**Background**

Carton plants bundle flat cartons and still stack the bundles by hand. A specialist maker of packaging machinery wants a palletizing robot cell to sell through dealers, who install and service it, and may rearrange the cell or fit their own tools to the robot. It is a middle-priced product. Yearly volume is 200 cells.

**Goals**

- Carry 160 kg at the tool flange, gripping tool included, and reach at least 2.8 m from the robot's upright turning axis.
- Stack strapped bundles of 690 × 810 × 190 mm and 14 kg, four to a layer, eight layers high, with alternate layers turned. Bundles may overhang the pallet by 80 mm.
- Handle six bundles a minute, each set down within 3 mm of its place.
- Supply empty pallets one at a time from a store of at least six, and lay a slip sheet on each before stacking.
- Keep hold of the load if power or air fails.

**Constraints**

- Bundles arrive 790 mm above the floor. Pallets travel and leave at 200 mm.
- Plastic pallets measure 1,500 × 1,500 × 150 mm and weigh 32 kg. Each side has two openings 420 × 90 mm, centred 350 mm either side of the middle. Slip sheets measure 1,340 × 1,220 mm.
- Tool flange to ISO 9409-1-125-6-M10.
- The robot controller and line controls are supplied separately. Available are three-phase 200 V, 24 V and 48 V, and air at 5 bar.
- Floor space 16 × 6.5 m; clear height 5 m. Equipment mass at most 6 t, without pallets and goods.
- Two-shift duty indoors, in cardboard dust.
- Guarding to ISO 10218-2.

**Design reasoning**

**From bundle to pallet: where the tool must go**

Bundles and pallets run on parallel lines, with the robot between them. The pick point is 1.79 m from the robot's axis. The outermost place on the pallet is at 2.16 m. The 2.8 m target comes from dealers' other layouts, so it sizes the arm.

The gripper hangs 450 mm below the flange and stops 2 mm above the surface. The flange therefore works from 802 mm above the floor for the first layer to 2.35 m when it lifts 220 mm off the eighth.

A gantry would serve these points, but its columns and bridge would have to be redrawn for every dealer's layout. A six-axis arm would carry two wrist motors only to keep level a load that never tilts. I choose four axes: waist S, lower arm L, upper arm U and flange T. Linkages keep the flange level.

**Arm lengths and a raised base**

The links are 1,250 and 1,400 mm, with offsets of 285 mm at the shoulder and 260 mm at the wrist. At the widest angle between the arms, 161°, they span 2.61 m, so the reach is 2.61 + 0.285 + 0.26 = 3.16 m.

With the base on the floor, the upper arm would have to rise 22 to 25° above level over the top layer. Its limit is 15.5°. A 1,400 mm pedestal removes the problem, and the arm's highest point is then 4.31 m. The pedestal is a hollow shell of 10 mm plate, bent in two halves and welded, which saves mass over a thick casting. A hatch gives access to the anchors.

**Keeping motors off the elbow**

A U motor and reducer at the elbow would put about 89 kg there and add 89 × 9.81 × 1.25 = 1,090 N m to L. Both motors sit at the shoulder instead, facing each other. U works through a 450 mm crank and a drive rod.

The price is rod force. At 161° the rod's lever is 450 × sin 161° = 147 mm, so the 10,300 N m peak puts 70 kN into the rod. Its bowed section, 132 × 42 mm, lies 174 mm off the line of force and sees about 115 MPa. Even the softest ductile iron yields only above 200 MPa.

Two levelling rods, linked by a plate at the elbow, complete the parallelograms.

**Four drives against their loads**

- **L:** With 160 kg, the weights ask an estimated 5,900 N m. The drive is rated 4,400, so it needs help. A counterweight on a 450 mm lever would need about 840 kg to give 3,700 N m. Two nested springs do it instead. With the arm level they pull 25.4 kN on a 145 mm lever, which is 3,700 N m. The drive is left with an estimated 2,500 N m at most. The balancer's 45 mm pin, held by screws 71 mm either side of its middle, bends with just under 90 MPa.
- **U:** With its counterweight it needs an estimated 2,100 N m, against 4,100 rated.
- **S:** A 28.4 N m motor drives through 142:1, rated 3,100 and 7,800 N m peak. Load and arm at full reach have an estimated inertia of 3,100 kg m². Peak torque gives 2.5 rad/s², so the longest swing from pick to pallet, 122°, takes about 1.8 s.
- **T:** The ratio is 81:1, rated 490 N m. Even 160 kg spread at a 0.4 m radius, 26 kg m², turns 90° in about 0.6 s.

All four motors have spring-applied brakes. The waist reducer's main bearings carry the whole arm. Elbow, wrist and rod pivots use tapered roller bearings behind lip seals, with grease nipples, to suit dust and two-shift duty.

**Iron near the shoulder, aluminium beyond the elbow**

At 200 sets a year, sand castings suit the hollow links. Weldments would need many curved plates and long seams, and die tooling would not pay. The castings carry 1.5° of draft and 3 mm of machining stock. Cores form the cable ways.

Base, turret, lower arm, crank, drive rod and elbow casing are ductile iron. Upper arm, elbow plate, front rod and wrist housing are A356 aluminium, because mass out there loads the drives behind it. The upper arm is about 136 × 142 mm with 12 mm walls near its root. Its second moment is 17 × 10⁶ mm⁴, so 160 kg bends it by only about 0.6 mm.

Stub shafts and pins are turned from 42CrMo4. Gears are hobbed, hardened and ground.

**Gripping in a 20 mm gap**

Vacuum on strapped, uneven cartons is uncertain, and forks need room beneath the bundle. Two clamping jaws suit it better, but one must come down beside a bundle already placed. The rear jaw is therefore a plain 10 mm blade with a 6 mm pad, which leaves 4 mm of a 20 mm gap. Its 63 mm cylinder closes on an end stop with 1,400 N and sets the datum.

The front jaw has a lip reaching 44 mm under the bundle, and squeezes with 820 N from a 50 mm cylinder. Only this jaw opens at set-down, toward the pallet's edge. The grip bends the 172 mm neck with 820 × 223 / 2,867 = 64 MPa, which even S235 steel, yielding at 235 MPa, carries more than three times over.

The valves' springs keep the jaws shut without current. Pilot-operated check valves trap the air if the supply or a hose fails.

**Pallets, sheets and waiting bundles**

The eight roller beds have 164 rollers. One motorised roller in each bed drives the rest by chain, which needs eight motors instead of 164. Roller pitches are whole numbers of links. Each infeed bed stops its bundle at a photo eye until the next zone is free.

The pallet store sets its stack on the rollers, withdraws its forks, enters the second pallet and lifts the rest. Eight pallets and about 65 kg of moving forks weigh 3.2 kN, against 3.7 kN from the cylinder. With their own weight, the forks bend with about 83 MPa. Without current the lift valve vents, and raised pallets would sink. A pilot-operated check valve in the cylinder's lower port therefore traps the air, of whose 0.5 MPa the load needs 3,200 / 7,850 = 0.41.

A suction lifter takes a sheet from a tray above the line. The tray runs aside, and the cups descend to 2 mm above the pallet. A photo eye 750 mm behind the sheets' middle stops the pallet beneath them as its rear edge passes. The ejector's check valve keeps the vacuum if current or air fails, so a release valve lets the sheet go.

Rails, posts and frames are sawn sections and laser-cut plate, welded where they need not come apart. Rail seats on the fork carriage are milled after welding.

**Wires through turning joints**

The harness rises through the waist tube, with about 620 mm left free to twist through ±180°. It continues inside both arms and crosses the elbow and wrist close to their axes. T turns ±360°, so air and signals pass through a rotary union with a slip ring.

**Building it and getting back in**

The waist is built upside down, then set on the pedestal. Lower arm and crank go in together between the turret's cheeks, and their reducers enter from outside. Balancer, upper arm, rods and wrist follow, then gripper and harness.

For service, a jack screw holds the balancer's springs. With the arm leaning 48°, the pin and eye lift out while motors and reducers stay on.

**Check against the brief**

The changes named below are still to be drawn, and all of them hold up release.

- 160 kg: the drives have margin by calculation; the complete arm is to be proof-tested.
- Reach 2.8 m: met, 3.16 m.
- Eight layers of four, 80 mm overhang: met, 70 mm.
- Six bundles a minute: to be tested. Two of the longest waist swings take about 3.7 s of the 10 s.
- Placing within 3 mm: to be tested. The bundle drops about 12 mm as the lip leaves.
- Six pallets in store: met, with eight lifted and one on the rollers.
- Slip sheets: to be tested. The travel is sufficient, and an eye stops the pallet beneath the lifter, but single sheets may not separate.
- Holding on failure: to be tested. Robot and gripper hold by brakes, valve springs and check valves, and check valves also keep the raised pallets up and the vacuum in the sheet lifter's cups. Leakage is to be tested, and so is how long sheets then hang.
- Interfaces: met at 790 mm and 200 mm. Drives, valves and sensors run on the 200 V, 48 V, 24 V and 5 bar available. The flange has the ISO holes and recess, and its 175 mm rim is turned down to the standard's 160 mm over the 8 mm next to the tool face.
- Floor and height: met, about 14.2 × 5.6 m and 4.31 m.
- Mass 6 t: met on an estimated 5.1 t.
- Two-shift life in cardboard dust: to be tested, once the lives of bearings, reducers and balancer springs have been worked out.
- Guarding: missed. The fence's bars leave gaps of up to 135 mm, so mesh with 22 mm openings closes them. The openings have no light curtains or interlocked gates and need both; how far out the curtains must stand has to be worked out from the robot's stopping time, once that is measured. The arm sweeps 2 × 3.16 = 6.3 m in a cell 5.6 m wide, and behind the pallet the corner of an open jaw could reach 3.16 + 0.54 = 3.70 m, past the fence at 3.25 m. In this cell a safety-rated limit, still to be set in the controller, must therefore keep the flange within 2.3 m of the axis. That covers the outermost place at 2.16 m and leaves 3.25 − 2.3 − 0.54 = 0.41 m for stopping behind the pallet. The fence's end beside the pallets' way out stands only 3.13 m from the axis, which leaves 3.13 − 2.3 − 0.54 = 0.29 m; whether this is enough is to be tested. A person can reach farther than that over the fence, which is only 1.6 m high, so it must be raised; how high has to be worked out together with the stopping distance. Dogs on the turret must limit the swing, keyed to it because their M12 screws alone could shear in a full-speed crash; their places and keys must be worked out together with the stop lever.
- Cost: not costed; whether the cell fits a middle price at 200 a year must be worked out before release.

Several weak spots remain. A bundle that bulges more than 4 mm will rub the rear jaw, and two neighbours each 3 mm out of place would already take up 6 mm. The gap must be widened, for which the pallet has room: that way the layer measures only 2 × 690 + 20 = 1,400 mm. How far the bundles bulge is to be asked of the buyer. The waist's stop lever bends in a full-speed crash, with little energy in reserve, and must then be renewed. U's end pads cannot take a full-speed run-in. Neither stop can stay so: a stronger lever and larger pads must be worked out for such a crash. The pads may cost U range at its upper end, but hardly any at the lower: with the flange at 802 mm over the first layer's nearest place, 1.32 m from the axis, U already stands at −110° of its −120°. Heavy sections of turret, base and motor plates, and the front rod, may hold shrinkage voids, so the first castings need radiographs.

design.py (build123d, millimetres) builds the pieces and their assembly, and ends with product, the parts list, where each made piece names the folder of its shop programs. Its other words: bodies: what moves as one, the first standing still; joins: how the copies of a body hold; joints: a tree, each at 0 in the pose drawn; after: joints that move first; loose: taken away before the rest moves; stops: copies that meet at the end of a range; loops: pins that close a linkage; couples: gears, screws, belts and cables; followers: pushed along until they touch; springs: their two ends; order: each copy with the way it comes from, and how far; show: about six seconds of the product at work; stands: false if it is held, hung or bolted down; mounted: what a wall, door or bench holds; pushed: stays until it is moved on; yearly: how many are made in a year; spec: the ratings, loads, sizes and flows of such a product; drives: what moves each axis; tools: tool points with their payload; unit: two parts of one bought reducer or screw; harnesses: wires and cables with their ends, holds and runs, cut to length; tolerances: datums, sizes and fits that matter, by piece. Part 1 of 6:

FILE: design.py
"""Four-axis palletizing robot for 160 kg, with its pedestal, its clamp gripper and the cell that it serves."""

import math
from collections import defaultdict
from contextlib import contextmanager
from functools import cache, wraps
from types import SimpleNamespace as Sizes

from build123d import *


# ---- Axes. Each link is drawn with X along it, Y to the robot's left and its first pivot at the origin.
PEDESTAL_H = 1400
SHOULDER_X, SHOULDER_Z = 285, 880
LOWER_ARM, UPPER_ARM, CRANK = 1250, 1400, 450
WRIST_OUT, WRIST_DOWN = 260, 280
REAR_LEVER, REAR_ANGLE = 400, 160
FRONT_LEVER, FRONT_ANGLE = 550, 40
TRUNNION_X, BALANCER_THROW = -300, 150
POSE_S, POSE_L, POSE_U = 12, 48, -77  # waist; lower arm from upright; upper arm from level
RANGE_S, RANGE_L, RANGE_U, RANGE_T = (-180, 180), (-45, 90), (-120, 15.5), (-360, 360)
RANGE_FOLD, OVERRUN = (22, 161), 3  # between the two arms; the stops stand this far beyond the ranges
SHORT_OVERRUN = 1  # where L leans forward and where U rises, the urethane needs the rest of the free way

# ---- Shop sizes
STOCK, LEAD_IN, SLIP, TIGHT, GRIP, PRESS, DRAFT = 3, 0.8, 0.04, 0.02, 0.03, 0.09, 1.5  # bearings sit on m6 journals and in N7 seats
PITCH = {3: 0.5, 4: 0.7, 5: 0.8, 6: 1, 8: 1.25, 10: 1.5, 12: 1.75, 16: 2, 20: 2.5, 24: 3}
CLEAR = {3: 3.4, 4: 4.5, 5: 5.5, 6: 6.6, 8: 9, 10: 11, 12: 13.5, 16: 17.5, 20: 22}
HEAD = {3: 5.5, 4: 7, 5: 8.5, 6: 10, 8: 13, 10: 16, 12: 18, 16: 24, 20: 30}  # ISO 4762
WASHERS = {6: (6.4, 12, 1.6), 12: (13, 24, 2.5), 20: (21, 37, 3)}  # ISO 7089, 300 HV
WIDE_WASHER = (8.4, 24, 2)  # ISO 7093
EDGE_BREAK = 0.4  # on cut edges that a hand meets; the others are only deburred before coating and are drawn square
POINT, JIG_POINT = math.tan(math.radians(20)), math.tan(math.radians(31))  # slopes of drill points of 140 and 118 degrees
TAPER = math.tan(math.radians(DRAFT))

# ---- Servo motors with brake and absolute encoder
MOTOR = Sizes(square=180, flange=18, length=270, cap=45, spigot=114.3, pcd=200, screw=12, shaft=35, collar=13, end=64, key=(10, 8, 40), end_screw=8, socket=40)
LONG_MOTOR = Sizes(**{**vars(MOTOR), "length": 300})
WRIST_MOTOR = Sizes(square=130, flange=12, length=200, cap=40, spigot=110, pcd=145, screw=8, shaft=22, collar=8, end=46, key=(6, 6, 28), end_screw=6, socket=23)
SOCKET_OUT, WASHER_T, LOCK_WASHER = 22, 4, (6.4, 11, 0.7)

# ---- Two-stage cycloidal reducers, z from the carrier's output face toward the input
WAIST_UNIT = Sizes(carrier=320, body=380, flange=440, seat=(50, 80), length=118, pcd=412, count=16, screw=12, bore=106, bolt_pcd=264, bolt=16, spread=(-18, -6, 6, 18), through=False, crank_r=112, sun=132,
                   case_ring=(385, 3), case_face=80, carrier_ring=(210, 3))
ARM_UNIT = Sizes(carrier=270, body=328, flange=370, seat=(95, 125), length=128, pcd=350, count=16, screw=12, bore=60, bolt_pcd=216, bolt=16, spread=(-21, -7, 7, 21), through=True, crank_r=63, sun=24,
                 case_ring=(312, 3), case_face=128, carrier_ring=(242, 3))
WRIST_UNIT = Sizes(carrier=150, body=182, flange=222, seat=(20, 42), length=75, pcd=204, count=8, screw=8, bore=52, bolt_pcd=100, bolt=8, spread=(-19, 0, 19), through=False, crank_r=53, sun=66,
                   case_ring=(186, 2), case_face=42, carrier_ring=(76, 3))
RING_PINS, PILOT = 40, 5  # the spigots are ground to h7, and their seats bored to H7
INPUT_HUB, INPUT_SEAT = 56, 10  # the long input gear of L and U has 16 teeth of module 1.5 and drives spur gears of 68: 1 + 40 x 68 / 16 = 171
GROOVE_DEEP, GROOVE_WIDE = 0.77, 1.4  # of an O-ring's cord

# ---- Pivots on tapered roller bearings 32008 and 32014, each behind a lip seal
SMALL = Sizes(journal=40, cup=68, width=19, pilot=50, seal=8, cheek=35, flange=100, flange_t=14, pcd=76, count=4, screw=8, cover=(62, 8))
SHORT = Sizes(**{**vars(SMALL), "cheek": 19})  # in the thin cheeks where crank and drive rod pass the balancer
THIN = Sizes(**{**vars(SMALL), "cheek": 34})  # in the elbow plate's front lever, whose cast face stands back from the hub's machined one
LARGE = Sizes(journal=70, cup=110, width=25, pilot=80, seal=10, cheek=47, flange=150, flange_t=16, pcd=120, count=6, screw=10, cover=(100, 10))
FORK_GAP, EYE_W, EYE_R, EAR_R, EYE_WEB, EYE_CORE, PIN_CORE = 3, 60, 51, 56, 6, 46, 40
SHIM = 0.5  # two halves under each stub's flange, chosen from 0.1 to 1 to preload the two bearings of a fork
GREASE_WAY, GREASE_GAP, NIPPLE_SUNK, ELBOW_DISC = 8, 2, 11, 3  # grease enters behind the rollers and leaves at the lip seal
CAP_D, CAP_T, CAP_PCD = 96, 9, 82
NUT_D, NUT_T, NUT_PITCH = 58, 9, 1.5  # lock nut KM8
DRIVE_ROD_Y, DRIVE_EYE = -211, 33
FRONT_ROD_Y, REAR_ROD_Y = 183, 314
ELBOW_EYE, WRIST_EYE, TRUNNION_EYE = 100, 112, 150
WAIST_BEARING, CRANK_BEARING, WRIST_BEARING, NEEDLE_BEARING = (120, 150, 16), (100, 150, 24), (60, 78, 10), (45, 68, 40)
CRANK_RACE = 113  # raceway of the NU1020's loose inner ring, which passes through the lip seal
SEAT_PLAY = 0.03  # a centre gear brings its bearing with it; the outer ring slides into an H7 seat, wet with retaining compound
WAIST_SEAL, WRIST_SEAL, CRANK_SEAL, HUB_COVER = (100, 125, 12), (48, 62, 8), (120, 150, 12), (125, 12)
# The crank's roller bearing lies between a lip seal and an end cover. Grease enters by the room behind it and leaves at the seal
CRANK_BOSS_D, CRANK_BOSS_Y, CRANK_ROOM, JOURNAL_Y, CRANK_NIPPLE_AT = 180, -149, 6, -151, (159, 46)

# ---- Stops of urethane, which are renewed after a crash at speed, and holes for the setting pins
STOP_D, STOP_H, THIN_STOP_H = 63, 40, 20
BUFFER = Sizes(deep=70, wide=180, high=35, plate=(250, 5), screws=[(0, -110), (0, 110)], lever=160)
# U ends on two pads in the turret's tub, each met by a dog on the crank's hub. X runs from the shoulder at the stop's angle, and Z the way that the dog rises
RISE_STOP = Sizes(u=RANGE_U[1] + SHORT_OVERRUN, angle=228, lever=204, y=-185, face=60, dog=[(224, 52, 8), (110, 52, 8), (215, -55, 8)])
FALL_STOP = Sizes(u=RANGE_U[0] - OVERRUN, angle=310, lever=186, y=-179, face=0, dog=[(204, 8, 8), (200, 30, 8), (90, 90, 8), (110, 8, 8)])
STOP_WEB, STOP_WEB_Y, CRANK_DOG_Y = [(205, 642, 8), (250, 455, 8), (418, 650, 8), (341, 718, 8), (243, 680, 8)], (-193, -171), (-202, -155)
# The turret's dog tips the stop lever over, so that S passes 180 degrees both ways. The lever then lies in its pocket, on a pin in double shear, and bears the drive's peak torque with 40 MPa.
# A crash at speed bends it over the pocket's edge with 15 to 20 kN m through 35 degrees: that takes the 9.3 kJ of 160 kg at full reach and speed. It is then renewed
WAIST_STOP = Sizes(x=-385, z=190, t=40, length=190, wide=65, lean=38, pin=30, play=1.5, cheek=30, block=(184, 225))
STOP_SHIM = (42, 1.2)  # chosen to suit the cast pocket
SETTING_PIN = 6

# ---- Pedestal and base
PEDESTAL_W, PEDESTAL_CORNER, PEDESTAL_WALL, PEDESTAL_TOP, PEDESTAL_FOOT, PLATE_HOLE = 760, 85, 10, 40, 20, 400
ANCHORS = [(sx * a, sy * b) for sx in (1, -1) for sy in (1, -1) for a, b in ((325, 240), (240, 325))]  # M24, close to the walls
HATCH, HATCH_Z, HATCH_LAP, HATCH_T = (380, 560), 400, 30, 3  # in the far side, to reach the anchors
HATCH_SCREWS = [(x * (HATCH[0] + HATCH_LAP) / 2, y * HATCH[1] / 2) for x in (-1, 1) for y in (-1, 0, 1)]
BASE_W, BASE_T, DRUM_D, DRUM_H, DRUM_WALL, DECK_Z, WAIST_Z = 640, 40, 480, 190, 30, 160, 205
BASE_BOLTS = [(sx * a, sy * b) for sx in (1, -1) for sy in (1, -1) for a, b in ((290, 235), (235, 290))]
BOX_BACK, BOX_FRONT, BOX_W, BOX_FLOOR, BOX_TOP, DUCT_TOP, BOX_WALL = -500, -385, 220, 10, 275, 150, 16
ZERO_POST = (BOX_FRONT - 60, BOX_FRONT - 20)
PANEL_T, PANEL_Z = 4, 142
PANEL_SCREWS = [(x, y) for x in (-101, 101) for y in (-110, 0, 110)]
POWER_SOCKET, SIGNAL_SOCKET, TOOL_SOCKET, AIR_INLET = (0, -70), (0, 0), (-76, -30), (76, -30)
SOCKETS = {"Power socket": Sizes(at=POWER_SOCKET, size=(124, 90, 28), window=(82, 74), screws=(110, 65)),  # bulkhead housings 32 B and 6 B, EN 175301-801
           "Signal socket": Sizes(at=SIGNAL_SOCKET, size=(80, 43, 28), window=(48, 35), screws=(70, 32))}
BOARD_SIZE, BOARD_SCREWS, BOARD_AT, STANDOFF, CELL_Y = (140, 84, 1.6), (130, 74), (0, 66), 8, 28
WAIST_TUBE = (100, 90, 420)
LOOM_GUARD = Sizes(d=50, wall=2, length=390, gap=12, tilt=7, held=150)  # it hangs from the turret into the waist tube, and keeps fingers from the wires
# New grease goes in at the roof of a gear room and drives the old down through the reducer, into a sump inside the carrier's O-ring and out at a drain plug
WAIST_SUMP, WRIST_SUMP = Sizes(d=202, deep=4, hole=95, plug=(233, 174)), Sizes(d=72, deep=6, hole=30, angle=120, z=17)

# ---- Turret. An outline is a list of (x, z, radius): it runs round these circles, and into those of negative radius.
DISC_D, DISC_Z, FLOOR_Z, CHAMBER_Z, TUB_WALL, DOME_D, WEB_T = 660, (305, 340), 410, 372, 24, 424, 30
TUB = [(330, -295, 295, -295, 262, 270), (470, -295, 303, -299, 262, 262), (600, -295, 378, -316, 262, 170), (735, -295, 452, -321, 262, 62)]
TUB_BACK, TUB_RIM, MOTOR_BAY = -205, 690, (88, -112)
L_FACE, U_FACE, CHEEK_T, MOTOR_PLATE_T = 140, -200, 70, 34
LEFT_RING, RIGHT_RING, RIGHT_PCD, RIGHT_SCREWS, RIGHT_RIM = 404, 444, 408, 24, 18
LEFT_PLATE_D, RIGHT_PLATE_D, MOTOR_BOSS_D, MOTOR_BOSS_T, LEFT_RIM = 386, 440, 320, 25, 23
RIM_GAP = 0.5  # under the left plate's rim: its screws clamp the reducer's flange alone
LEFT_CHEEK = [(SHOULDER_X, SHOULDER_Z, LEFT_RING / 2), (35, 905, -40), (-170, 830, 30), (-175, 500, 25), (120, 500, 30)]
RIGHT_CHEEK = [(SHOULDER_X, SHOULDER_Z, RIGHT_RING / 2), (45, 715, -40), (110, 485, 25)]
CHEEK_WINDOW = [(135, 545, 18), (240, 622, 14), (135, 660, 18)]
ROD_BRACKET = [(-160, 850, 20), (-30, 850, 20)]
BRACKET_KNEE = [(240, 690, 10), (370, 835, 10), (370, 868, 10), (240, 850, 10)]
YOKE_X, YOKE_FLOOR = (-352, -248), 640
YOKE_STRUT = [(-335, 665, 12), (-335, 610, 12), (-205, 500, 10), (-190, 665, 12)]
YOKE_WEB = [(-275, 172, 14), (-180, 249, 14)]
STRUT_CORE = [(-300, 700, 8), (-300, 608, 8), (-215, 538, 8), (-150, 538, 8), (-150, 700, 8)]
KNEE_CORE = [(200, 736, 8), (248, 736, 8), (338, 836, 8), (200, 826, 8)]
YOKE_LEG = [(-425, 728, 12), (-425, 690, 12), (-300, 470, -30), (-262, 335, 8), (-215, 335, 8), (-225, 728, 12)]
LEG_POCKET, YOKE_LEG_Y = [(-375, 680, 10), (-275, 545, 10), (-275, 680, 10)], (-185, -151)  # the drive rod passes outside the leg
DOG_R, DOG_TOP = 398, 365
# The arm hangs upright from three points round its centre of gravity: an eye bolt behind, and a swivel ring on each cheek, given by angle, radius and y.
EYE_BOLT_AT, EYE_BOLT_TURN, LIFTING_THREAD = (-400, -164, 742), 20, (20, 30)
RIGHT_HOIST, LEFT_HOIST = (-15, 226, -278), (135, 212, 222)
LIMIT_PCD, LIMIT_ANGLES = 626, (*range(105, 210, 15), 232, 290, 305)  # threads for dogs that shorten the waist's range
BUFFER_SHELF = [(32, -8, 8), (-30, -8, 8), (-58, -85, 8)]
CHEEK_BOSSES, CHEEK_RIBS = [(-165, 645), (-165, 565), (80, 610)], [(-70, -40, 335, 700), (20, 48, 335, 565)]
BRACKET_POCKET, POCKET_DEEP = [(-135, 862, 10), (-52, 862, 10), (-68, 925, 10), (-116, 925, 10)], 10
RIM_PAD, RIM_PAD_ANGLE, DISC_BOSS = (278, 314, -60, 60), 64, (-205, -212, 398)
WAIST_GEARS = Sizes(module=3, wheel=120, pinion=30, z=338, width=25, pcd=156, screw=8, hub=60, flange_t=12)
WAIST_MOTOR_ANGLE, WAIST_MOTOR_Z, MOTOR_PAD = -102, 415, 200
SHROUD_T, SHROUD_Z, FAN, FAN_T, FAN_PITCH, FAN_Z = 2, (375, 650), 120, 38, 105, 495

# ---- Balancer, X from the trunnion toward the rod's eye
BARREL_D, BARREL_BORE, BARREL_X, BARREL_END, CAP_END, EAR_PCD = 258, 230, (-130, 296), 270, -226, 284
# Two nested springs of opposite hand, 53 and 37 N/mm, pull with 10 to 25 kN
SPRING, INNER_SPRING, SPRING_STEP = Sizes(wire=24, outer=220, coils=8.5, free=590, pilot=169), Sizes(wire=18, outer=158, coils=10.5, free=495, pilot=119), 12
CAP_FLOOR, CAP_BOSS, JACK = 20, 10, 20
# The rod's pin is plain, and is screwed into two open saddles inside the lower arm's fork: 25 kN bend it with 88 MPa. With the springs on the jack screw
# and the arm leaning 48 degrees, its two screws come out upward, and it swings out with the eye
CROSS_PIN, PIN_SCREW_Y, SADDLE = 184, 71, Sizes(y=50, wide=72, deep=62, tilt=30)
COLLAR_D, COLLAR_W, COLLAR_SHIM = 73, 19, 55
ROD_D, ROD_THREAD, EYE_NECK, PISTON_BACK, PISTON_T, BUSH = 40, 24, 90, 612, 24, (40.06, 50, 80)  # the bush is bored E7; pressed in, it leaves the plated rod 0.04

# ---- Lower arm, crank and drive rod. A row is (x, y0, y1, z0, z1, corner radius).
LOWER_ROWS = [(x, -half, half, z0, z1, 22) for x, half, z0, z1 in (
    (200, 134, -140, 72), (265, 134, -128, 56), (340, 134, -120, 46), (460, 134, -117, 42), (580, 134, -116, 40), (700, 134, -115, 38),
    (820, 135, -112, 38), (895, 139, -106, 42), (970, 144, -98, 48), (1050, 146, -90, 55), (1120, 146, -82, 62))]
LOWER_WALL, LUG_GAP, LUG_Y, HUB_D = 20, 93, 135, 298
SHOULDER_LUG = [(0, 0, 162), (250, -108, 20), (250, 34, 20), (170, 175, -85), (0, BALANCER_THROW, 60)]
WEB_Z, HEEL_X, HEEL_Z = -146, -61, 204  # the faces that meet the stops, forward and backward
HUB_WEB, WEB_SLOT = [(200, WEB_Z + 12, 12), (75, WEB_Z + 12, 12)], (40, 120, -62, -22)
HEEL = [(HEEL_X + 8, HEEL_Z + 28, 8), (HEEL_X + 8, 120, 8), (10, 160, 45)]
ARM_RIDGES, ARM_STRIPS, ARM_BOSSES = [(430, 31), (790, 26)], (520, 575), [(900, -70, 62), (320, -70, 66)]
BACK_PAD, BACK_PAD_Z = (480, 720, -75, 75), (28, 52)
ELBOW_LUG = [(LOWER_ARM, 0, 80), (985, 24, 18), (985, -70, 18)]
CRANK_ARM = [(0, 0, HUB_D / 2 - 4), (-330, 40, 20), (-330, -48, 20)]
CRANK_FORK, CRANK_PARTING = [(-CRANK, 0, EAR_R + 1), (-275, -50, 26), (-275, 46, 26)], -185
FORK_CORE = [(-420, 0, 25), (-288, -36, 14), (-288, 32, 14), (-330, 42, 14)]
CRANK_RIB = [(-265, -30, 13), (-195, -30, 13)]
CRANK_SLOT = [(-CRANK, 0, 62), (-250, 130, 30), (-620, 130, 30), (-620, -90, 30), (-515, -90, 30)]
WEIGHT_X, WEIGHT_Z, WEIGHT_FLANGE = -548, -60, (-480, -250, -145, 25)
WEIGHT_PLAN = [(-573, -282, 30), (-817, -287, 35), (-802, -385, 50), (-672, -520, 42), (-573, -532, 30)]
# The foundry pours iron up to 60 thick, so the weight is four solid slabs without cores, each on its own two screws
WEIGHT_T, WEIGHT_GAP, WEIGHT_EDGE, WEIGHT_YS, WEIGHT_SPRUE = 55, 1.5, 14, (-330, -445), (-590, -305)
WEIGHT_INNER, WEIGHT_OUTER = (WEIGHT_T + WEIGHT_GAP) / 2, WEIGHT_T + 1.5 * WEIGHT_GAP
WEIGHT_BOLTS = [(y, WEIGHT_Z + s * z) for y in WEIGHT_YS for z in (WEIGHT_INNER, WEIGHT_OUTER + WEIGHT_EDGE) for s in (-1, 1)]
DRIVE_ROD = [(0, 0, 44), (385, -22, -130), (830, 48, -60), (925, 140, 68), (1010, -50, -115), (LOWER_ARM, 0, 44), (915, 115, 125), (330, 115, 125)]
DRIVE_ROD_T, DRIVE_ROD_HOLE = 42, (985, 148, 44)

# ---- Upper arm, elbow plate, levelling rods and wrist
JOINT_X, JOINT_Z, JOINT_SIZE, JOINT_T = 300, 100, (204, 190), 24
JOINT_BOLTS = [(y, JOINT_Z + z) for y in (-84, 84) for z in (-69, -23, 23, 69)]
JOINT_PIN, JOINT_PIN_YS, DIAMOND = (10, 24), (-70, 70), (8, 15)  # a round dowel locates the arm and a diamond pin clocks it
CASING = [(0, 0, 82), (160, -60, -60), (278, 28, 16), (278, 172, 16), (20, 150, 52)]
CASING_ROOM = [(-130, -110, 14), (110, -110, 14), (175, 15, -30), (340, 59, 14), (340, 143, 14), (100, 143, 14), (-20, 124, -30), (-130, 80, 14)]
CASING_GAP, CASING_PAD, COVER_T, COVER_SCREWS = 50, [(150, 105, 42), (215, 92, 52)], 3, [(117, 112), (228, 134), (232, 51)]
TAIL_ROWS = [(-350, -279, -143, 2, 98, 16), (-235, -274, -132, 52, 152, 16), (-90, -196, -14, 100, 192, 16), (70, -92, 70, 112, 196, 16)]
CASING_ROOF, TAIL_PRINT, TAIL_WALL = [(22, 148, 28), (4, 102, 22), (225, 75, 20), (225, 148, 20)], [(-400, 26, 20), (-335, 54, 22)], 22
TAIL_FORK = [(-CRANK, 0, EAR_R), (-320, 28, 16), (-335, 90, 18)]
TAIL_SLOT = [(-CRANK, 0, 62), (-500, 90, 30), (-620, 90, 30), (-620, -130, 30), (-300, -130, 30)]
UPPER_ROWS = [(x, -half, half, z0, z1, 20) for x, half, z0, z1 in (
    (315, 68, 28, 172), (400, 68, 28, 170), (560, 67, 26, 166), (690, 67, 22, 159), (820, 67, 16, 150),
    (950, 67, 4, 133), (1080, 73, -16, 110), (1210, 95, -40, 86), (1270, 104, -47, 75), (1315, 107, -50, 66))]
UPPER_WALL, TIP_GAP, TIP_HOLE = 12, 66, [(1165, 0, 38), (1200, 0, 38)]
TIP_LUG = [(UPPER_ARM, 0, 54), (1245, 56, 14), (1245, -26, 14)]
REAR_SHANK, FRONT_SHANK = (64, 36), (52, 40)
# The rear rod arches over the L motor, so that it stays clear while the buffer is crushed; behind the drive rod
REAR_ARCH = Sizes(x=(145, 465, 600), under=10, over=50, r=80)
WRIST_FACE, WRIST_DRUM, WRIST_BODY, WRIST_CHAMBER, WRIST_MOTOR_Z = -255, 244, (-197, -120), -148, -110
WRIST_EAR = [(0, 0, EAR_R), (15, -85, 25), (160, -177, 18), (215, -177, 18), (180, -135, 10), (185, -35, -70)]
WRIST_LEVER = [(0, 0, EAR_R), (15, -85, 25), (160, -177, 18), (372, -177, 18), (450, 20, -60), (405, 130, 30), (520, 250, -70)]
LEVER_BACK = [(250, 400, -110), (125, 135, 40)]
WRIST_GEARS = Sizes(module=1.5, wheel=100, pinion=40, z=-168, width=15, pcd=80, screw=6, hub=40, flange_t=10)
VALVE_PAD = (300, 345, 110, 180)
WRIST_TUBE = (48, 40, 156)
UNION = Sizes(d=56, collar=64, grip=14, rotor=8, top=100, arm=60)  # a rotary union on the wrist tube takes air and signals through T, so that nothing twists there
TOOL_D, TOOL_PCD, TOOL_RECESS, TOOL_DOWEL = 175, 125, 80, 10  # ISO 9409-1-125-6-M10
TOOL_RIM = (160, 8)  # the standard's diameter at the tool face; drain plug and zero mark lie above it
BRACKET_T, BRACKET_W, BRACKET_FOOT, CROSS_TIE, CLAMP_SPACER = 6, 60, 42, (45, 150), 9
SHORT_BRACKET, TALL_BRACKET, WAIST_BRACKET, LOW_BRACKET, WIDE_BRACKET = (262, 60), (297, 60), (320, 60), (205, 60), (175, 130)

# ---- Gripper, z from the tool face
BUNDLE = (690, 810, 190)
ADAPTER_D, ADAPTER_T, FRAME_SIZE = 160, 30, (950, 300, 15)
GUIDE_D, GUIDE_Y, GUIDE_Z, END_BAR = 25, 118, -82, (20, 300, 60)
GUIDE_BUSH = Sizes(d=45, length=165, flange=58, t=10, pcd=60)  # long flanged ball bushing; it finds its place on the shaft before its screws are tightened
JAW_T, JAW_W, JAW_NECK, JAW_SHOULDER, JAW_FLOOR, JAW_LIP, JAW_STROKE, PAD = 10, 620, 172, -165, -440, 55, 80, (6, 600, 130)
NECK_Z, NECK_BLEND = -130, 30  # the grip bends the steel neck with 64 MPa
# The rear jaw is the datum: its stronger cylinder shuts on its own end stop. It has no lip, and stays shut in the gap beside the last bundle.
# The front jaw has stroke to spare when the pads meet the bundle, so that the air squeezes it.
JAWS = {"front jaw": Sizes(cylinder="Cylinder", bore=50, spare=10), "rear jaw": Sizes(cylinder="Datum cylinder", bore=63, spare=0)}
CARRIAGE, COUPLING = (60, 300, 60), (30, 40)
CYLINDER = Sizes(x=(80, 240), side=74, rod=20)
# A check valve in each cylinder's shutting port lets the air out only while there is pressure at the opening port, so the jaws stay shut if the supply or a hose fails
PORT_VALVE = Sizes(thread=(10, 7), pitch=1, d=18, high=30, pilot=(14, 16))
JAW_SCREWS = [(y, GUIDE_Z + z) for y in (-55, 55) for z in (-14, 14)]
VALVE, VALVE_AT, SENSOR, SENSOR_AT = (110, 36, 50), (165, 72), (32, 20, 36), (-165, 72)

# The first roller of each bed holds a motor, and one chain runs from it over the sprockets of all the others, under a guard. The rollers stand a whole number of links apart
PALLET_CHAIN = Sizes(size="08B", pitch=12.7, teeth=12, root=40.6, high=9, wide=14, y=20, guard=(40, 20, 2), nut=16)
INFEED_CHAIN = Sizes(size="06B", pitch=9.525, teeth=10, root=24.5, high=7, wide=11, y=15, guard=(30, 10, 2), nut=12)
# The chain returns clear of the sprockets, on a guide between a sprung tensioner and an idler. Their places are in links, and add four to the loop
IDLER_IN, IDLER_DOWN, TENSIONER_ARM, IDLER_STUD, RETURN_GAPS = 3, 4, 5, (10, 22), (480, 200)
LINE_Y, LINE_W, LANE_W, LINE_TOP, PALLET_ROLLER, PALLET_AXLE, PALLET_CHANNEL = -1700, 1920, 600, 200, 76, 17, (180, 50, 6)
LANE = Sizes(starts=[-5100], length=3770, rollers=23, pitch=13 * PALLET_CHAIN.pitch)
LINE = Sizes(starts=[-1240, 2340], length=3560, rollers=19, pitch=15 * PALLET_CHAIN.pitch)
MAGAZINE = Sizes(starts=[5930], length=1850, rollers=10, pitch=LINE.pitch)
INFEED_Y, INFEED_W, INFEED_TOP, INFEED_ROLLER, INFEED_AXLE, INFEED_CHANNEL = 370, 830, 790, 48, 12, (90, 40, 5)
INFEED = Sizes(starts=[2340, 5210], length=2860, rollers=30, pitch=10 * INFEED_CHAIN.pitch, legs=(130, 1430, 2730))
INFEED_END = Sizes(starts=[8080], length=990, rollers=10, pitch=INFEED.pitch, legs=(130, 860))
BEDS = {"Lane": (LANE, PALLET_CHAIN), "Line": (LINE, PALLET_CHAIN), "Magazine": (MAGAZINE, PALLET_CHAIN), "Infeed": (INFEED, INFEED_CHAIN), "Short infeed": (INFEED_END, INFEED_CHAIN)}
CHAINS = {chain.size: chain for chain in (PALLET_CHAIN, INFEED_CHAIN)}
SPROCKET_T, AXLE_STUB, PHOTO_EYE, PHOTO_EYE_SCREWS, SIDE_GUIDE = 5.4, 22, (32, 20, 36), [(-11, 0), (11, 0)], (370, 190, 36)
LEG, LEG_Z, LEG_HEAD, LEG_FOOT_T, LEG_BRACE_Z, HEAD_SCREWS = 60, 112, (130, 70, 8), 16, 270, [(-48, 0), (48, 0)]
PALLET, PALLET_FORKS = (1500, 1500, 150), (420, 90, 350)
FULL_PALLET_X, FULL_LAYERS, STACKING_X, MAGAZINE_X, MAGAZINE_Z, MAGAZINE_PALLETS, INFEED_BUNDLES, BUNDLE_GAP = -3520, 8, -70, 6850, 260, 4, (2660, 4160, 5730), 20
HOUSING, HOUSING_Y, BACK_PLATE, BACK_PLATE_Z, FORK_TUBE = (1480, 1650, 580), -670, (1400, 1500, 110), 520, (100, 50, 4, 1420)
# The magazine's forks set the stack on the rollers, draw back, enter the second pallet and lift the rest, eight at most. Y runs from the housing's front
# To enter the second pallet, the lift cylinder is vented and the entry cylinder beside it pushes the empty forks up by its whole stroke, which is one pallet's height.
FORK_REACH, FORK_LIFT, FORK_ENTRY = (0, 1100), (-80, 120), (0, PALLET[2])
BED, BED_Y, DECK, DECK_Y, MAST, MAST_TIE = (1000, 1600, 15), 825, (640, 420, 20), 280, (80, 100, 10, 470), (550, 80, 10)
FORK_PLATE, LIFT_ARM, DRIVE_TAB = (820, 264, 20), (280, 130, 15), (160, 100, 10)
RAIL, RUNNER, RUNNER_SCREWS, RAIL_X = (23, 22), (48, 84, 40), 35, 265  # ball rails of size 25
REACH_RAIL, LIFT_RAIL = Sizes(length=1560, pitch=120, at=830, runners=(112, 445)), Sizes(length=440, pitch=60, at=312, runners=(216, 366))
# The seats of each pair of rails or runners are milled in one set-up, after welding, and stay bare of paint. Each rail lies against one shoulder of its groove.
BED_GROOVE, SEAT_DEEP, RAIL_SEAT_W, RUNNER_SEAT_W, RUN_OUT = 3, 2, 30, 56, 12
LEVELLING_SCREWS = [(x, y) for x in (-310, 310) for y in (-750, 0, 750)]  # beside the anchors; the bed is set level on them and then grouted
MAST_Y, FORK_PLATE_Z, HOSE_WAY = 150, 292, 620
CLAMPING_HOLE, CLAMPING_X = 60, 170  # deck and fork plate are held by these for milling
REACH_CYLINDER = Sizes(x=370, y=320, wide=72, high=40, slider=(60, 130, 15), dead=138, screws=(44, 70), slot=11)
LIFT_CYLINDER = Sizes(x=0, y=185, side=114, length=267, bore=100, rod=25, screws=89, screw=(10, 35), stroke=FORK_LIFT)
ENTRY_CYLINDER = Sizes(x=105, y=185, side=76, length=217, bore=63, rod=16, screws=56.5, screw=(8, 40), stroke=FORK_ENTRY)
FORK_CYLINDERS = {"Lift": LIFT_CYLINDER, "Entry": ENTRY_CYLINDER}
STATION_X, CABINET, CABINET_GAP, STATION_TUBE, STATION_POST, STATION_BEAMS, STATION_LEGS, BELT = 1760, (960, 310, 630), 860, 80, 325, (-300, 420), (-60, 330), (1330, 100, 52)
BUNDLE_STOP = Sizes(x=-356, t=20, high=30, leg=12, screws=(14, 36))  # astride the belt
TRACK_X, TRACK_L, TRACK_GAUGE, TRACK_CHANNEL, TRACK_POST, TRACK_POSTS = 1720, 3700, 2070, (100, 50, 5), 150, (110, 1270, 2430, 3590)
TRAY_X, TRAY, TRAY_TUBE, CASTOR_H, SLIP_SHEETS = 2580, (1750, 2180), (50, 100, 3), 110, (1340, 1220, 20)
TRAY_TRAVEL, TRAY_AXIS, AXIS_SCREWS, TRAY_DRIVER, DRIVER_SCREWS = 1850, (-160, 3600, 30, 80), range(250, 3600, 800), (200, 270, 8), [(x, -95) for x in (-70, 0, 70)]
AXIS_HOLE = 12  # for M8 on wide washers: the axis is lined up with the track before its screws are tightened
GUIDE_ARM, GUIDE_ARMS = (50, 180, 5), [(-270, 860, 0), (270, 860, 0), (765, 40, 90)]
EJECTOR, EJECTOR_Y, EJECTOR_SCREWS = (40, 130, 30), -1800, [(0, -40), (0, 40)]
LIFTER_AT, LIFTER_H, LIFTER_FOOT, LIFTER_Z, LIFTER_ARM, CUP_BAR, CUP_BARS, CUPS = (2600, -3360), 3230, (260, 460, 20), 730, 2260, 840, (-2200, -1400), (-380, -130, 380)
LIFTER_HEAD, CUP_LIP, COLUMN_W, COLUMN_RAIL, LIFTER_SLIDE = (130, 180, 12), 58, 100, (12, 24, 280, 3130), (150, 70, 220)
# The cups take a sheet off the tray; the tray runs aside, and they lay it on the pallet or the load beneath. Hose and lead hang in a U between column and slide
LIFTER_TRAVEL, COLUMN_STUD, COLUMN_STUD_Z = (-250, 2300), (10, 10), 1900
TIE_MOUNT, TIE_MOUNTS = (28, 28, 6), range(300, 1400, 350)  # along the arm
FENCE_H, FENCE_RAIL, FENCE_BAR, FENCE_PITCH = 1600, 40, 25, 150
MESH_WIRE = 3  # welded 25 apart, on the bars and between the rails
FENCES = [[(-1110, -2930), (-1110, -3250), (2100, -3250), (2100, -3680), (3120, -3680), (3120, -3250), (3550, -3250)], [(-1250, -530), (-1250, 1870), (3850, 1870), (3850, 1170)]]


# ======== Places ========

def polar(length, angle):
    return length * math.cos(math.radians(angle)), length * math.sin(math.radians(angle))


def facing(x, y, z, way):
    """A place on a face whose Z points out of the metal."""
    return Plane((x, y, z), x_dir=(0, way[0], 0) if way[0] else (1, 0, 0), z_dir=way).location


UP, DOWN, LEFT, RIGHT, FRONT, BACK = (0, 0, 1), (0, 0, -1), (0, 1, 0), (0, -1, 0), (1, 0, 0), (-1, 0, 0)
FLIP = Rot(180, 0, 0)


def both(x, z, half, middle=0):
    """The two outer faces of an eye or a fork."""
    return [facing(x, middle + half, z, LEFT), facing(x, middle - half, z, RIGHT)]


def link(on, x, z, angle):
    return on * Pos(x, 0, z) * Rot(0, -angle, 0)


def lower_arm_at(lean):
    """The lower arm's place in the turret."""
    return link(Location(), SHOULDER_X, SHOULDER_Z, 90 - lean)


def outward(a, b):
    """The way, in radians, that a taut line from one circle (x, y, r) to the next faces."""
    return math.atan2(b[1] - a[1], b[0] - a[0]) - math.acos((a[2] - b[2]) / math.dist(a[:2], b[:2]))


def listed(at):
    return at if isinstance(at, list) else [at]


def lifted(at, z):
    return [a * Pos(0, 0, z) for a in listed(at)]


def spots(at, points):
    return [a * Pos(x, y) for a in listed(at) for x, y in points]


def ring(at, pcd, count, start=None):
    start = 180 / count if start is None else start
    return spots(at, [polar(pcd / 2, start + k * 360 / count) for k in range(count)])


def corners(at, w, h):
    return spots(at, [(x * w / 2, y * h / 2) for x in (-1, 1) for y in (-1, 1)])


def carrier_bolts(at, unit):
    return spots(at, [polar(unit.bolt_pcd / 2, post + a) for post in (60, 180, 300) for a in unit.spread])


def centres(gears):
    return gears.module * (gears.wheel + gears.pinion) / 2


def fork(eye, kit=SMALL):
    """From an eye's face out to the face of the cheek beside it."""
    return lifted(eye, FORK_GAP + kit.cheek)


REAR_X, REAR_Z = polar(REAR_LEVER, REAR_ANGLE)
FRONT_X, FRONT_Z = polar(FRONT_LEVER, FRONT_ANGLE)
WAIST_SEAT = Pos(0, 0, WAIST_Z)
ARM_SEATS = [facing(SHOULDER_X, L_FACE, SHOULDER_Z, LEFT), facing(SHOULDER_X, U_FACE, SHOULDER_Z, RIGHT)]
WRIST_SEAT = Pos(WRIST_OUT, 0, WRIST_FACE)
WAIST_MOTOR_SEAT = Pos(*polar(centres(WAIST_GEARS), WAIST_MOTOR_ANGLE), WAIST_MOTOR_Z)
WRIST_MOTOR_SEAT = Pos(WRIST_OUT, -centres(WRIST_GEARS), WRIST_MOTOR_Z)
SHROUD_SEAT = WAIST_MOTOR_SEAT * facing(0, -MOTOR_PAD / 2, -WAIST_MOTOR_Z, RIGHT)
SHROUD_SCREWS = [(x, SHROUD_Z[0] + 15) for x in (-45, 45)]
PANEL_SEAT = facing(BOX_BACK, 0, PANEL_Z, BACK)
TRUNNIONS = both(TRUNNION_X, SHOULDER_Z, TRUNNION_EYE)
ROD_FORK = fork(both(-CRANK, 0, DRIVE_EYE, DRIVE_ROD_Y))
CRANK_STUBS = [(lifted(ROD_FORK[0], SHORT.cheek - SMALL.cheek)[0], SHORT), (ROD_FORK[1], SMALL)]
PLATE_Y = FRONT_ROD_Y + EYE_W / 2 + FORK_GAP
PLATE_HUB = facing(0, PLATE_Y, 0, RIGHT)
TURRET_PIN = fork(both(SHOULDER_X + REAR_X, SHOULDER_Z + REAR_Z, EYE_W / 2, REAR_ROD_Y))[0]
PLATE_PINS = [fork(both(REAR_X, REAR_Z, EYE_W / 2, REAR_ROD_Y))[1], fork(both(FRONT_X, FRONT_Z, EYE_W / 2, FRONT_ROD_Y))[0]]
PLATE_PARTING = sum(pin.position.Y for pin in PLATE_PINS) / 2
WRIST_PIN = fork(both(FRONT_X, FRONT_Z, EYE_W / 2, FRONT_ROD_Y))[1]
BALANCER_PIN = facing(0, 0, BALANCER_THROW, RIGHT) * Rot(0, 0, -SADDLE.tilt)  # its Y points out of the saddles
PIN_SCREWS = [facing(0, NEEDLE_BEARING[0] / 2, s * PIN_SCREW_Y, LEFT) for s in (1, -1)]
CRANK_BOSS, JOURNAL_SEAT = facing(0, CRANK_BOSS_Y, 0, RIGHT), facing(0, JOURNAL_Y, 0, LEFT)
CRANK_FLOOR = CRANK_SEAL[2] + CRANK_BEARING[2]
CRANK_NIPPLE = link(Location(), 0, 0, CRANK_NIPPLE_AT[1]) * facing(CRANK_NIPPLE_AT[0], CRANK_BOSS_Y + CRANK_FLOOR + GREASE_WAY / 2, 0, FRONT)
BARREL_MOUTH = facing(BARREL_X[0], 0, 0, BACK)
BUSH_SEAT = facing(BARREL_X[1] + 14, 0, 0, FRONT)
COLLAR_SCREW = facing((NEEDLE_BEARING[0] + COLLAR_D) / 4, -8, COLLAR_W / 2, RIGHT)
PLATE_PLUGS = [Pos(0, y, MOTOR_BOSS_T - 1) for y in (135, -135)]
WAIST_PLUGS = [facing(x, y, FLOOR_Z + 4, UP) for x, y in ((165, -30), (-110, 110))]
WRIST_PLUGS = [facing(WRIST_OUT + x, 0, WRIST_BODY[1], UP) for x in (-62, 62)]
WAIST_DRAIN, WRIST_DRAIN = facing(0, *WAIST_SUMP.plug, LEFT), Rot(0, 0, WRIST_SUMP.angle) * facing(TOOL_D / 2, 0, WRIST_SUMP.z, FRONT)
BUFFER_SEAT = lower_arm_at(RANGE_L[1] + SHORT_OVERRUN) * Pos(BUFFER.lever, 0, WEB_Z - BUFFER.high)
STOP_SEATS = [lower_arm_at(RANGE_L[0] - OVERRUN) * facing(HEEL_X - STOP_H, s * (LUG_GAP + LUG_Y) / 2, HEEL_Z, FRONT) for s in (-1, 1)]
RISE_SEAT, FALL_SEAT = (link(Location(), SHOULDER_X, SHOULDER_Z, stop.angle) * facing(stop.lever, stop.y, stop.face, way) * Pos(0, 0, -high)
                        for stop, way, high in ((RISE_STOP, DOWN, THIN_STOP_H), (FALL_STOP, UP, STOP_H)))
CRANK_FLANK = link(Location(), 0, 0, RANGE_FOLD[0] - OVERRUN - 180 + math.degrees(outward(*CRANK_ARM[:2])))
TAIL_ANVIL = facing(-175, -112, 62, DOWN)
FOLD_DOG = CRANK_FLANK * Pos(CRANK_ARM[0][2] + STOP_H - 1, 8 - LUG_Y, 200)
FOLD_SEATS = [FOLD_DOG * Rot(0, 0, DRAFT) * facing(0, -48, 0, BACK),  # on the lower arm: one pad for the crank, one for the upper arm's tail
              link(Location(), LOWER_ARM, 0, RANGE_FOLD[1] + OVERRUN - 180) * TAIL_ANVIL * Pos(0, 0, STOP_H) * FLIP]
WAIST_STOP_SEAT, STOP_GAP = facing(WAIST_STOP.x, 0, WAIST_STOP.z, FRONT), WAIST_STOP.t + 2 * WAIST_STOP.play
STOP_PIN_SEAT, STOP_PIN_L = facing(WAIST_STOP.x - WAIST_STOP.cheek, 0, WAIST_STOP.z, BACK), 100  # it is drawn from inside the cable box
# At zero, one setting pin passes through both holes of S; the two pins of L and of U touch crosswise; those of T take one gauge.
ZERO_S = {"base": facing(ZERO_POST[0], 0, sum(DISC_Z) / 2, BACK), "turret": facing(-DISC_D / 2, 0, sum(DISC_Z) / 2, BACK)}
ZERO_L = {"arm": facing(225, LUG_Y, SETTING_PIN, LEFT), "turret": facing(SHOULDER_X, L_FACE + 75, SHOULDER_Z + LEFT_RING / 2 + 8, UP)}
ZERO_U = {"crank": facing(-240, U_FACE + 2, SETTING_PIN, RIGHT), "turret": facing(SHOULDER_X - RIGHT_RING / 2, U_FACE - 75, SHOULDER_Z, BACK)}
ZERO_T = {"flange": facing(TOOL_D / 2, 0, 12, FRONT), "wrist": facing(WRIST_OUT + WRIST_DRUM / 2, 0, WRIST_FACE + 10, FRONT)}
EYE_BOLT = Pos(EYE_BOLT_AT) * Rot(0, 0, EYE_BOLT_TURN)
HOIST_RINGS = [link(Location(), SHOULDER_X, SHOULDER_Z, angle) * facing(r, y, 0, FRONT) * Rot(0, 0, turn) for (angle, r, y), turn in ((RIGHT_HOIST, 180), (LEFT_HOIST, 0))]
HATCH_SEAT = facing(0, -PEDESTAL_W / 2, HATCH_Z, RIGHT)
COVER_SEAT = facing(0, -ELBOW_EYE, 0, RIGHT)
JACK_SEAT = facing(CAP_END - CAP_BOSS, 0, 0, BACK)
ROD_EYE_R = 48
EYE_NIPPLE = facing(0, ROD_EYE_R, 0, LEFT)
NECK_NIPPLE = facing((SMALL.pilot - SLIP) / 2, 0, LARGE.flange_t + 20, FRONT)
BASE_TIE = facing(-260, BOX_W / 2 - 1, 76, LEFT)
TURRET_BRACKETS = [Pos(30, 57, FLOOR_Z + 4) * Rot(0, 0, 180), Pos(140, 78, FLOOR_Z + 4), Pos(100, -105, FLOOR_Z + 4) * Rot(0, 0, 90)]
WRIST_BRACKET = Pos(WRIST_OUT, 50, WRIST_BODY[1]) * Rot(0, 0, 180)
UNION_SEAT = WRIST_SEAT * Pos(0, 0, WRIST_TUBE[2])
UNION_SCREWS = [Rot(0, 0, a) * facing(WRIST_TUBE[0] / 2 + 8, 0, -UNION.grip / 2, FRONT) for a in (20, 160)]
UNION_PEG = facing(0, BRACKET_T / 2, UNION_SEAT.position.Z + UNION.arm - WRIST_BODY[1], LEFT)  # on the wrist bracket: a screw whose head keeps the union's stator from turning
EARTH_SEAT = facing(BOX_FRONT - BOX_WALL - 20, 62, 205, BACK)
BRACKET_SCREWS = [(-16, -30), (16, -30)]
LOWER_TIES = [facing(235, 132, -45, LEFT), facing(900, 137, -32, LEFT)]  # each clamp stands just inside an open end or a hand hole
CASING_TIE, UPPER_TIE = facing(195, ELBOW_EYE - 1, 100, LEFT), facing(1180, 86, 22, LEFT)


# ======== Features. Each piece keeps a list of its features, from which its programs are written. ========

FEATURES, BUILDING = {}, []


def piece(make):
    @cache
    @wraps(make)
    def build():
        BUILDING.append(FEATURES.setdefault(make.__name__, []))
        part = make()
        BUILDING.pop()
        return part
    return build


def note(kind, **sizes):
    if BUILDING:
        BUILDING[-1].append(Sizes(kind=kind, **sizes))


def outline(circles):
    """The face inside a taut line that runs anticlockwise round circles (x, y, r)."""
    spans = [outward(a, b) for a, b in zip(circles, circles[1:] + circles[:1])]
    edges = []
    for k, (x, y, r) in enumerate(circles):
        on = lambda c, a: Vector(c[0] + c[2] * math.cos(a), c[1] + c[2] * math.sin(a))
        before, after = spans[k - 1], spans[k]
        sweep = (after - before) % math.tau if r > 0 else -((before - after) % math.tau)
        edges.append(Edge.make_three_point_arc(*(on((x, y, r), before + sweep * t) for t in (0, 0.5, 1))))
        edges.append(Edge.make_line(on((x, y, r), after), on(circles[(k + 1) % len(circles)], after)))
    return Face(Wire(edges))


def oblong(x0, x1, y0, y1, r):
    return [(x1 - r, y1 - r, r), (x0 + r, y1 - r, r), (x0 + r, y0 + r, r), (x1 - r, y0 + r, r)]


def grown(circles, by):
    return [(x, y, r + by) for x, y, r in circles]


def slab(circles, a, b, edge=0, axis="Y", draft=0, parting=None):
    """An outline extruded from a to b along an axis, with rounded edges, and with draft from its middle or from a parting."""
    level = (a + b) / 2 if parting is None else sorted((a, parting, b))[1]
    plane, along = {"X": Plane.YZ.offset(level), "Y": Plane.XZ.offset(-level), "Z": Plane.XY.offset(level)}[axis], getattr(Axis, axis)
    with BuildPart() as part:
        with BuildSketch(plane) as plan:
            if len(circles) > 1:
                add(outline(circles))
            else:
                with Locations(circles[0][:2]):
                    Circle(circles[0][2])
        for end in (a, b):
            if end != level:
                extrude(plan.sketch, abs(end - level), dir=along.direction * math.copysign(1, end - level), taper=draft)
        for k, radius in zip((0, -1), edge if isinstance(edge, tuple) else (edge, edge)):
            if radius:
                fillet(part.faces().sort_by(along)[k].edges(), radius)
    return part.part


def drafted(circles, a, b, edge=0, axis="Y", parting=0):
    return slab(circles, a, b, edge, axis, DRAFT, parting)


def tapered(shape):
    """A pad or flange across the parting y = 0, with draft on its flat faces."""
    box = shape.bounding_box()
    with BuildPart() as part:
        with BuildSketch(Plane.XZ), Locations((box.center().X, box.center().Z)):
            Rectangle(box.size.X - 0.4, box.size.Z - 0.4)
        extrude(amount=box.max.Y + 1, both=True, taper=DRAFT)
        add(shape, mode=Mode.INTERSECT)
    return part.part


def beam(rows, wall=0, plane=Plane.YZ, past=0, draft=0):
    """A loft through rounded sections, with draft from their middle; with a wall, the room inside it, which runs past both ends."""
    with BuildPart() as part:
        for k, (at, u0, u1, v0, v1, r) in enumerate(rows):
            u, v, w, h = (u0 + u1) / 2, (v0 + v1) / 2, (u1 - u0) / 2 - wall, (v1 - v0) / 2 - wall
            crown = w / 2 * math.tan(math.radians(draft))
            side = [(w, h - crown), *[(0, h + crown)] * bool(draft), (-w, h - crown)]
            with BuildSketch(plane.offset(at + past * ((k == len(rows) - 1) - (k == 0)))) as section:
                Polygon(*[(u + s * x, v + s * y) for s in (1, -1) for x, y in side], align=None)
                fillet([corner for corner in section.vertices() if abs(corner.X - u) > 1], max(r - wall, 8))
        loft()
    return part.part


def block(x0, x1, y0, y1, z0, z1):
    return Solid.make_box(x1 - x0, y1 - y0, z1 - z0, Plane((x0, y0, z0)))


def spun(points):
    """A profile of (radius, z) revolved about Z."""
    return Solid.revolve(Face(Wire.make_polygon([(r, 0, z) for r, z in points])), 360, Axis.Z)


def sleeve(bore, d, z0, z1):
    return spun([(bore / 2, z0), (d / 2, z0), (d / 2, z1), (bore / 2, z1)])


def cut(shape, at=Location()):
    add([a * shape for a in listed(at)], mode=Mode.SUBTRACT)


def boss(at, d, depth, top=STOCK):
    """A round cast pad with draft, and with machining stock on its face."""
    add([a * spun([(0, -depth), (d / 2, -depth), (d / 2 - (depth + top) * TAPER, top), (0, top)]) for a in listed(at)])


def drawn_hole(at, d, depth):
    """Left by the pattern itself, so it narrows inward."""
    cut(spun([(0, -depth), (d / 2 - depth * TAPER, -depth), (d / 2 + 5 * TAPER, 5), (0, 5)]), at)


def cast_hole(x, z, d, y=0):
    """Along Y, with draft both ways from the parting."""
    cut(spun([(0, -55), (d / 2 + 2, -55), (d / 2, 0), (d / 2 + 2, 55), (0, 55)]), facing(x, y, z, LEFT))


def as_cast(part):
    note("casting", shape=part.part)


def spot_face(at, d, high=STOCK + 1, inner=0):
    note("face", at=listed(at), d=d, high=high, inner=inner)
    cut(sleeve(0, d, 0, high), at)

def flat_face(at, w, h, high=STOCK + 1, corner=0):
    note("flat", at=listed(at), w=w, h=h, high=high)
    sides = -w / 2, w / 2, -h / 2, h / 2
    cut(slab(oblong(*sides, corner), 0, high, axis="Z") if corner else block(*sides, 0, high), at)


def bore(at, d, depth, cored=0, top=0, lead=LEAD_IN):
    """A machined seat from top down to depth, with a lead-in."""
    note("bore", at=listed(at), d=d, depth=depth, cored=cored, top=top, lead=lead)
    mouth = [(d / 2, -top - lead), (d / 2 + lead, -top)] if lead else [(d / 2, -top)]
    cut(spun([(0, -depth), (d / 2, -depth), *mouth, (0, -top)]), at)


def drill(at, d, depth, ream=False, jig=False):
    note("jig drill" if jig else "drill", at=listed(at), d=d, depth=depth, ream=ream)
    cut(spun([(0, -depth - d / 2 * (JIG_POINT if jig else POINT)), (d / 2, -depth), (d / 2, 0), (0, 0)]), at)


def sink(at, d, depth):
    note("counterbore", at=listed(at), d=d, depth=depth)
    cut(sleeve(0, d, -depth, 0), at)


def counterbore(at, size, depth):
    sink(at, HEAD[size] + 2, size + 1)
    drill(at, CLEAR[size], depth + 1)


def setting_hole(at, depth=12):
    drill(at, SETTING_PIN, depth, ream=True, jig=True)


def tap(at, size, depth, jig=False):
    core, deep = round(size - PITCH[size], 1), depth + 3 * PITCH[size]
    note("jig" if jig else "tap", at=listed(at), size=size, depth=depth, core=core, deep=deep)
    cut(spun([(0, -deep - core / 2 * POINT), (core / 2, -deep), (core / 2, -depth), (size / 2, -depth), (size / 2, 0), (0, 0)]), at)


def stepped(steps, way, lead):
    """The profile of steps (d, z0, z1), z rising, with a lead-in on each outer corner; way is -1 for a bore."""
    points = []
    for k, (d, z0, z1) in enumerate(steps):
        r = d / 2
        free = [not 0 <= n < len(steps) or way * (d - steps[n][0]) > 2 * lead for n in (k - 1, k + 1)]
        points += [(r - way * lead, z0), (r, z0 + lead)] if free[0] else [(r, z0)]
        points += [(r, z1 - lead), (r - way * lead, z1)] if free[1] else [(r, z1)]
    return points


def turned(outside, inside=(), lead=LEAD_IN):
    outer = stepped(outside, 1, lead)
    inner = stepped(inside, -1, lead) if inside else [(0, outside[0][1]), (0, outside[-1][2])]
    note("turned", outer=outer, inner=inner if inside else [])
    add(spun(outer + inner[::-1]))


def thread(d, pitch, tip, root):
    """An outside thread from tip to root, ending in a relief two pitches wide."""
    z0, z1 = sorted((root, root + math.copysign(2 * pitch, tip - root)))
    note("thread", d=d, pitch=pitch, tip=tip, root=root, relief=d - 1.5 * pitch)
    cut(sleeve(d - 1.5 * pitch, d + 0.1, z0, z1))


def teeth(module, count, z0, z1):
    """Cuts involute teeth, 20 degrees, the first one on +X."""
    pitch_r, backlash = module * count / 2, 0.04 * module
    base_r, root_r, tip_r = pitch_r * math.cos(math.radians(20)), pitch_r - 1.25 * module, pitch_r + module + 0.2
    involute = lambda r: math.tan(a := math.acos(min(base_r / r, 1))) - a
    half = lambda r: math.degrees((math.pi * module / 2 - backlash) / (2 * pitch_r) + involute(pitch_r) - involute(r))
    flank = [(r, half(r)) for r in (root_r, pitch_r - 0.2 * module, tip_r)]
    a, b = [Vector(*polar(r, h), z0) for r, h in flank], [Vector(*polar(r, 360 / count - h), z0) for r, h in flank]
    gap = Face(Wire([Edge.make_three_point_arc(*a), Edge.make_line(a[2], b[2]), Edge.make_three_point_arc(*b), Edge.make_line(b[0], a[0])]))
    note("teeth", module=module, count=count, z0=z0, z1=z1, backlash=backlash)
    cut(Solid.extrude(gap, (0, 0, z1 - z0)), [Rot(0, 0, k * 360 / count) for k in range(count)])


def keyway(motor, z0, z1):
    w, to = motor.key[0], motor.shaft / 2 + 0.4 * motor.key[1] + 0.2
    note("keyway", w=w, to=to, z0=z0, z1=z1)
    cut(block(0, to, -w / 2, w / 2, z0, z1))


def folded(path, t, length, radius, plane=Plane.YZ):
    """Sheet whose middle follows a path on a plane, bent to an inside radius, from length[0] to length[1]."""
    note("folded", path=path, t=t, length=length, radius=radius, plane=plane)
    with BuildSketch(plane.offset(length[0])) as section:
        with BuildLine():
            FilletPolyline(*path, radius=radius + t / 2)
        trace(line_width=t)
    extrude(section.sketch, length[1] - length[0], dir=plane.z_dir)


def break_edges(part):
    """Chamfers the outline and the holes of a flat plate, on both sides."""
    note("blank", shape=part.part)
    chamfer([e for k in (0, -1) for e in part.faces().sort_by(Axis.Z)[k].edges()], EDGE_BREAK)


def break_rim(part, t):
    """The same for a sheet that is folded along X."""
    across = [e for k in (0, -1) for e in part.faces().sort_by(Axis.X)[k].edges() if abs(e.length - t) < 0.001]
    rim = [face for face in part.faces() if any(e in across for e in face.edges())]
    holes = [e for face in part.faces().filter_by(GeomType.PLANE) for wire in face.inner_wires() for e in wire.edges()]
    note("blank", shape=part.part)
    chamfer([e for face in rim for e in face.edges() if e not in across] + holes, EDGE_BREAK)


def square_tube(w, h, wall, length):
    """A sawn length along Z."""
    note("sawn", section={"type": "box", "w": w, "h": h, "wall": wall, "r": 2 * wall}, length=length)
    with BuildSketch() as section:
        RectangleRounded(w, h, 2 * wall)
        RectangleRounded(w - 2 * wall, h - 2 * wall, wall, mode=Mode.SUBTRACT)
    extrude(section.sketch, length)


def stub_seats(at, kit=SMALL, cored=0):
    """In a cheek: the face, the bore and the threads for a flanged stub or pin."""
    if kit is SHORT:
        spot_face(at, 2 * EAR_R + 4, SMALL.cheek - SHORT.cheek + STOCK + 1)
    else:
        spot_face(at, kit.flange + 8, inner=cored)
    bore(at, kit.pilot, kit.cheek + 0.2, cored)
    tap(ring(at, kit.pcd, kit.count), kit.screw, kit.cheek + 5 if kit is SHORT else 2.5 * kit.screw)


def bearing_seats(at, kit=SMALL, cored=0, through=0, covered=False):
    """In an eye: the seat of a seal and a bearing cup, and behind it a relief or the seat of an end cover."""
    floor = kit.seal + kit.width
    spot_face(at, kit.flange + 8, inner=cored)
    bore(at, kit.cup - GRIP, floor, cored)
    if covered:
        bore(at, kit.cover[0], floor + GREASE_GAP + kit.cover[1], cored, top=floor, lead=0)
    else:
        bore(at, kit.cup - 8, through or floor + GREASE_GAP, cored, top=floor, lead=0)


def far_face(eye):
    return eye * Pos(0, 0, -EYE_W) * FLIP


def capped_eyes(eyes, high=STOCK + 1):
    """Eyes for overhung pins: two cups against a web, and a cap on the far face."""
    bearing_seats(eyes, SMALL, EYE_CORE, SMALL.seal + SMALL.width + EYE_WEB + 1)
    far = [far_face(e) for e in eyes]
    spot_face(far, SMALL.flange + 8, high, EYE_CORE)
    bore(far, SMALL.cup - GRIP, SMALL.seal + SMALL.width, EYE_CORE)
    tap(ring(far, CAP_PCD, 4), 5, 12)


# ======== Castings ========

def stop_pocket():
    """The V in which the stop lever lies, one way or the other."""
    stop = WAIST_STOP
    with BuildPart() as part:
        with BuildSketch() as pocket:
            add(outline([(0, 0, stop.wide / 2), *[(*polar(stop.length, 90 + s * stop.lean), stop.wide / 2) for s in (-1, 1)]]))
            Circle(stop.wide / 2 + 2 * stop.play)
        extrude(pocket.sketch, STOP_GAP)
    return part.part
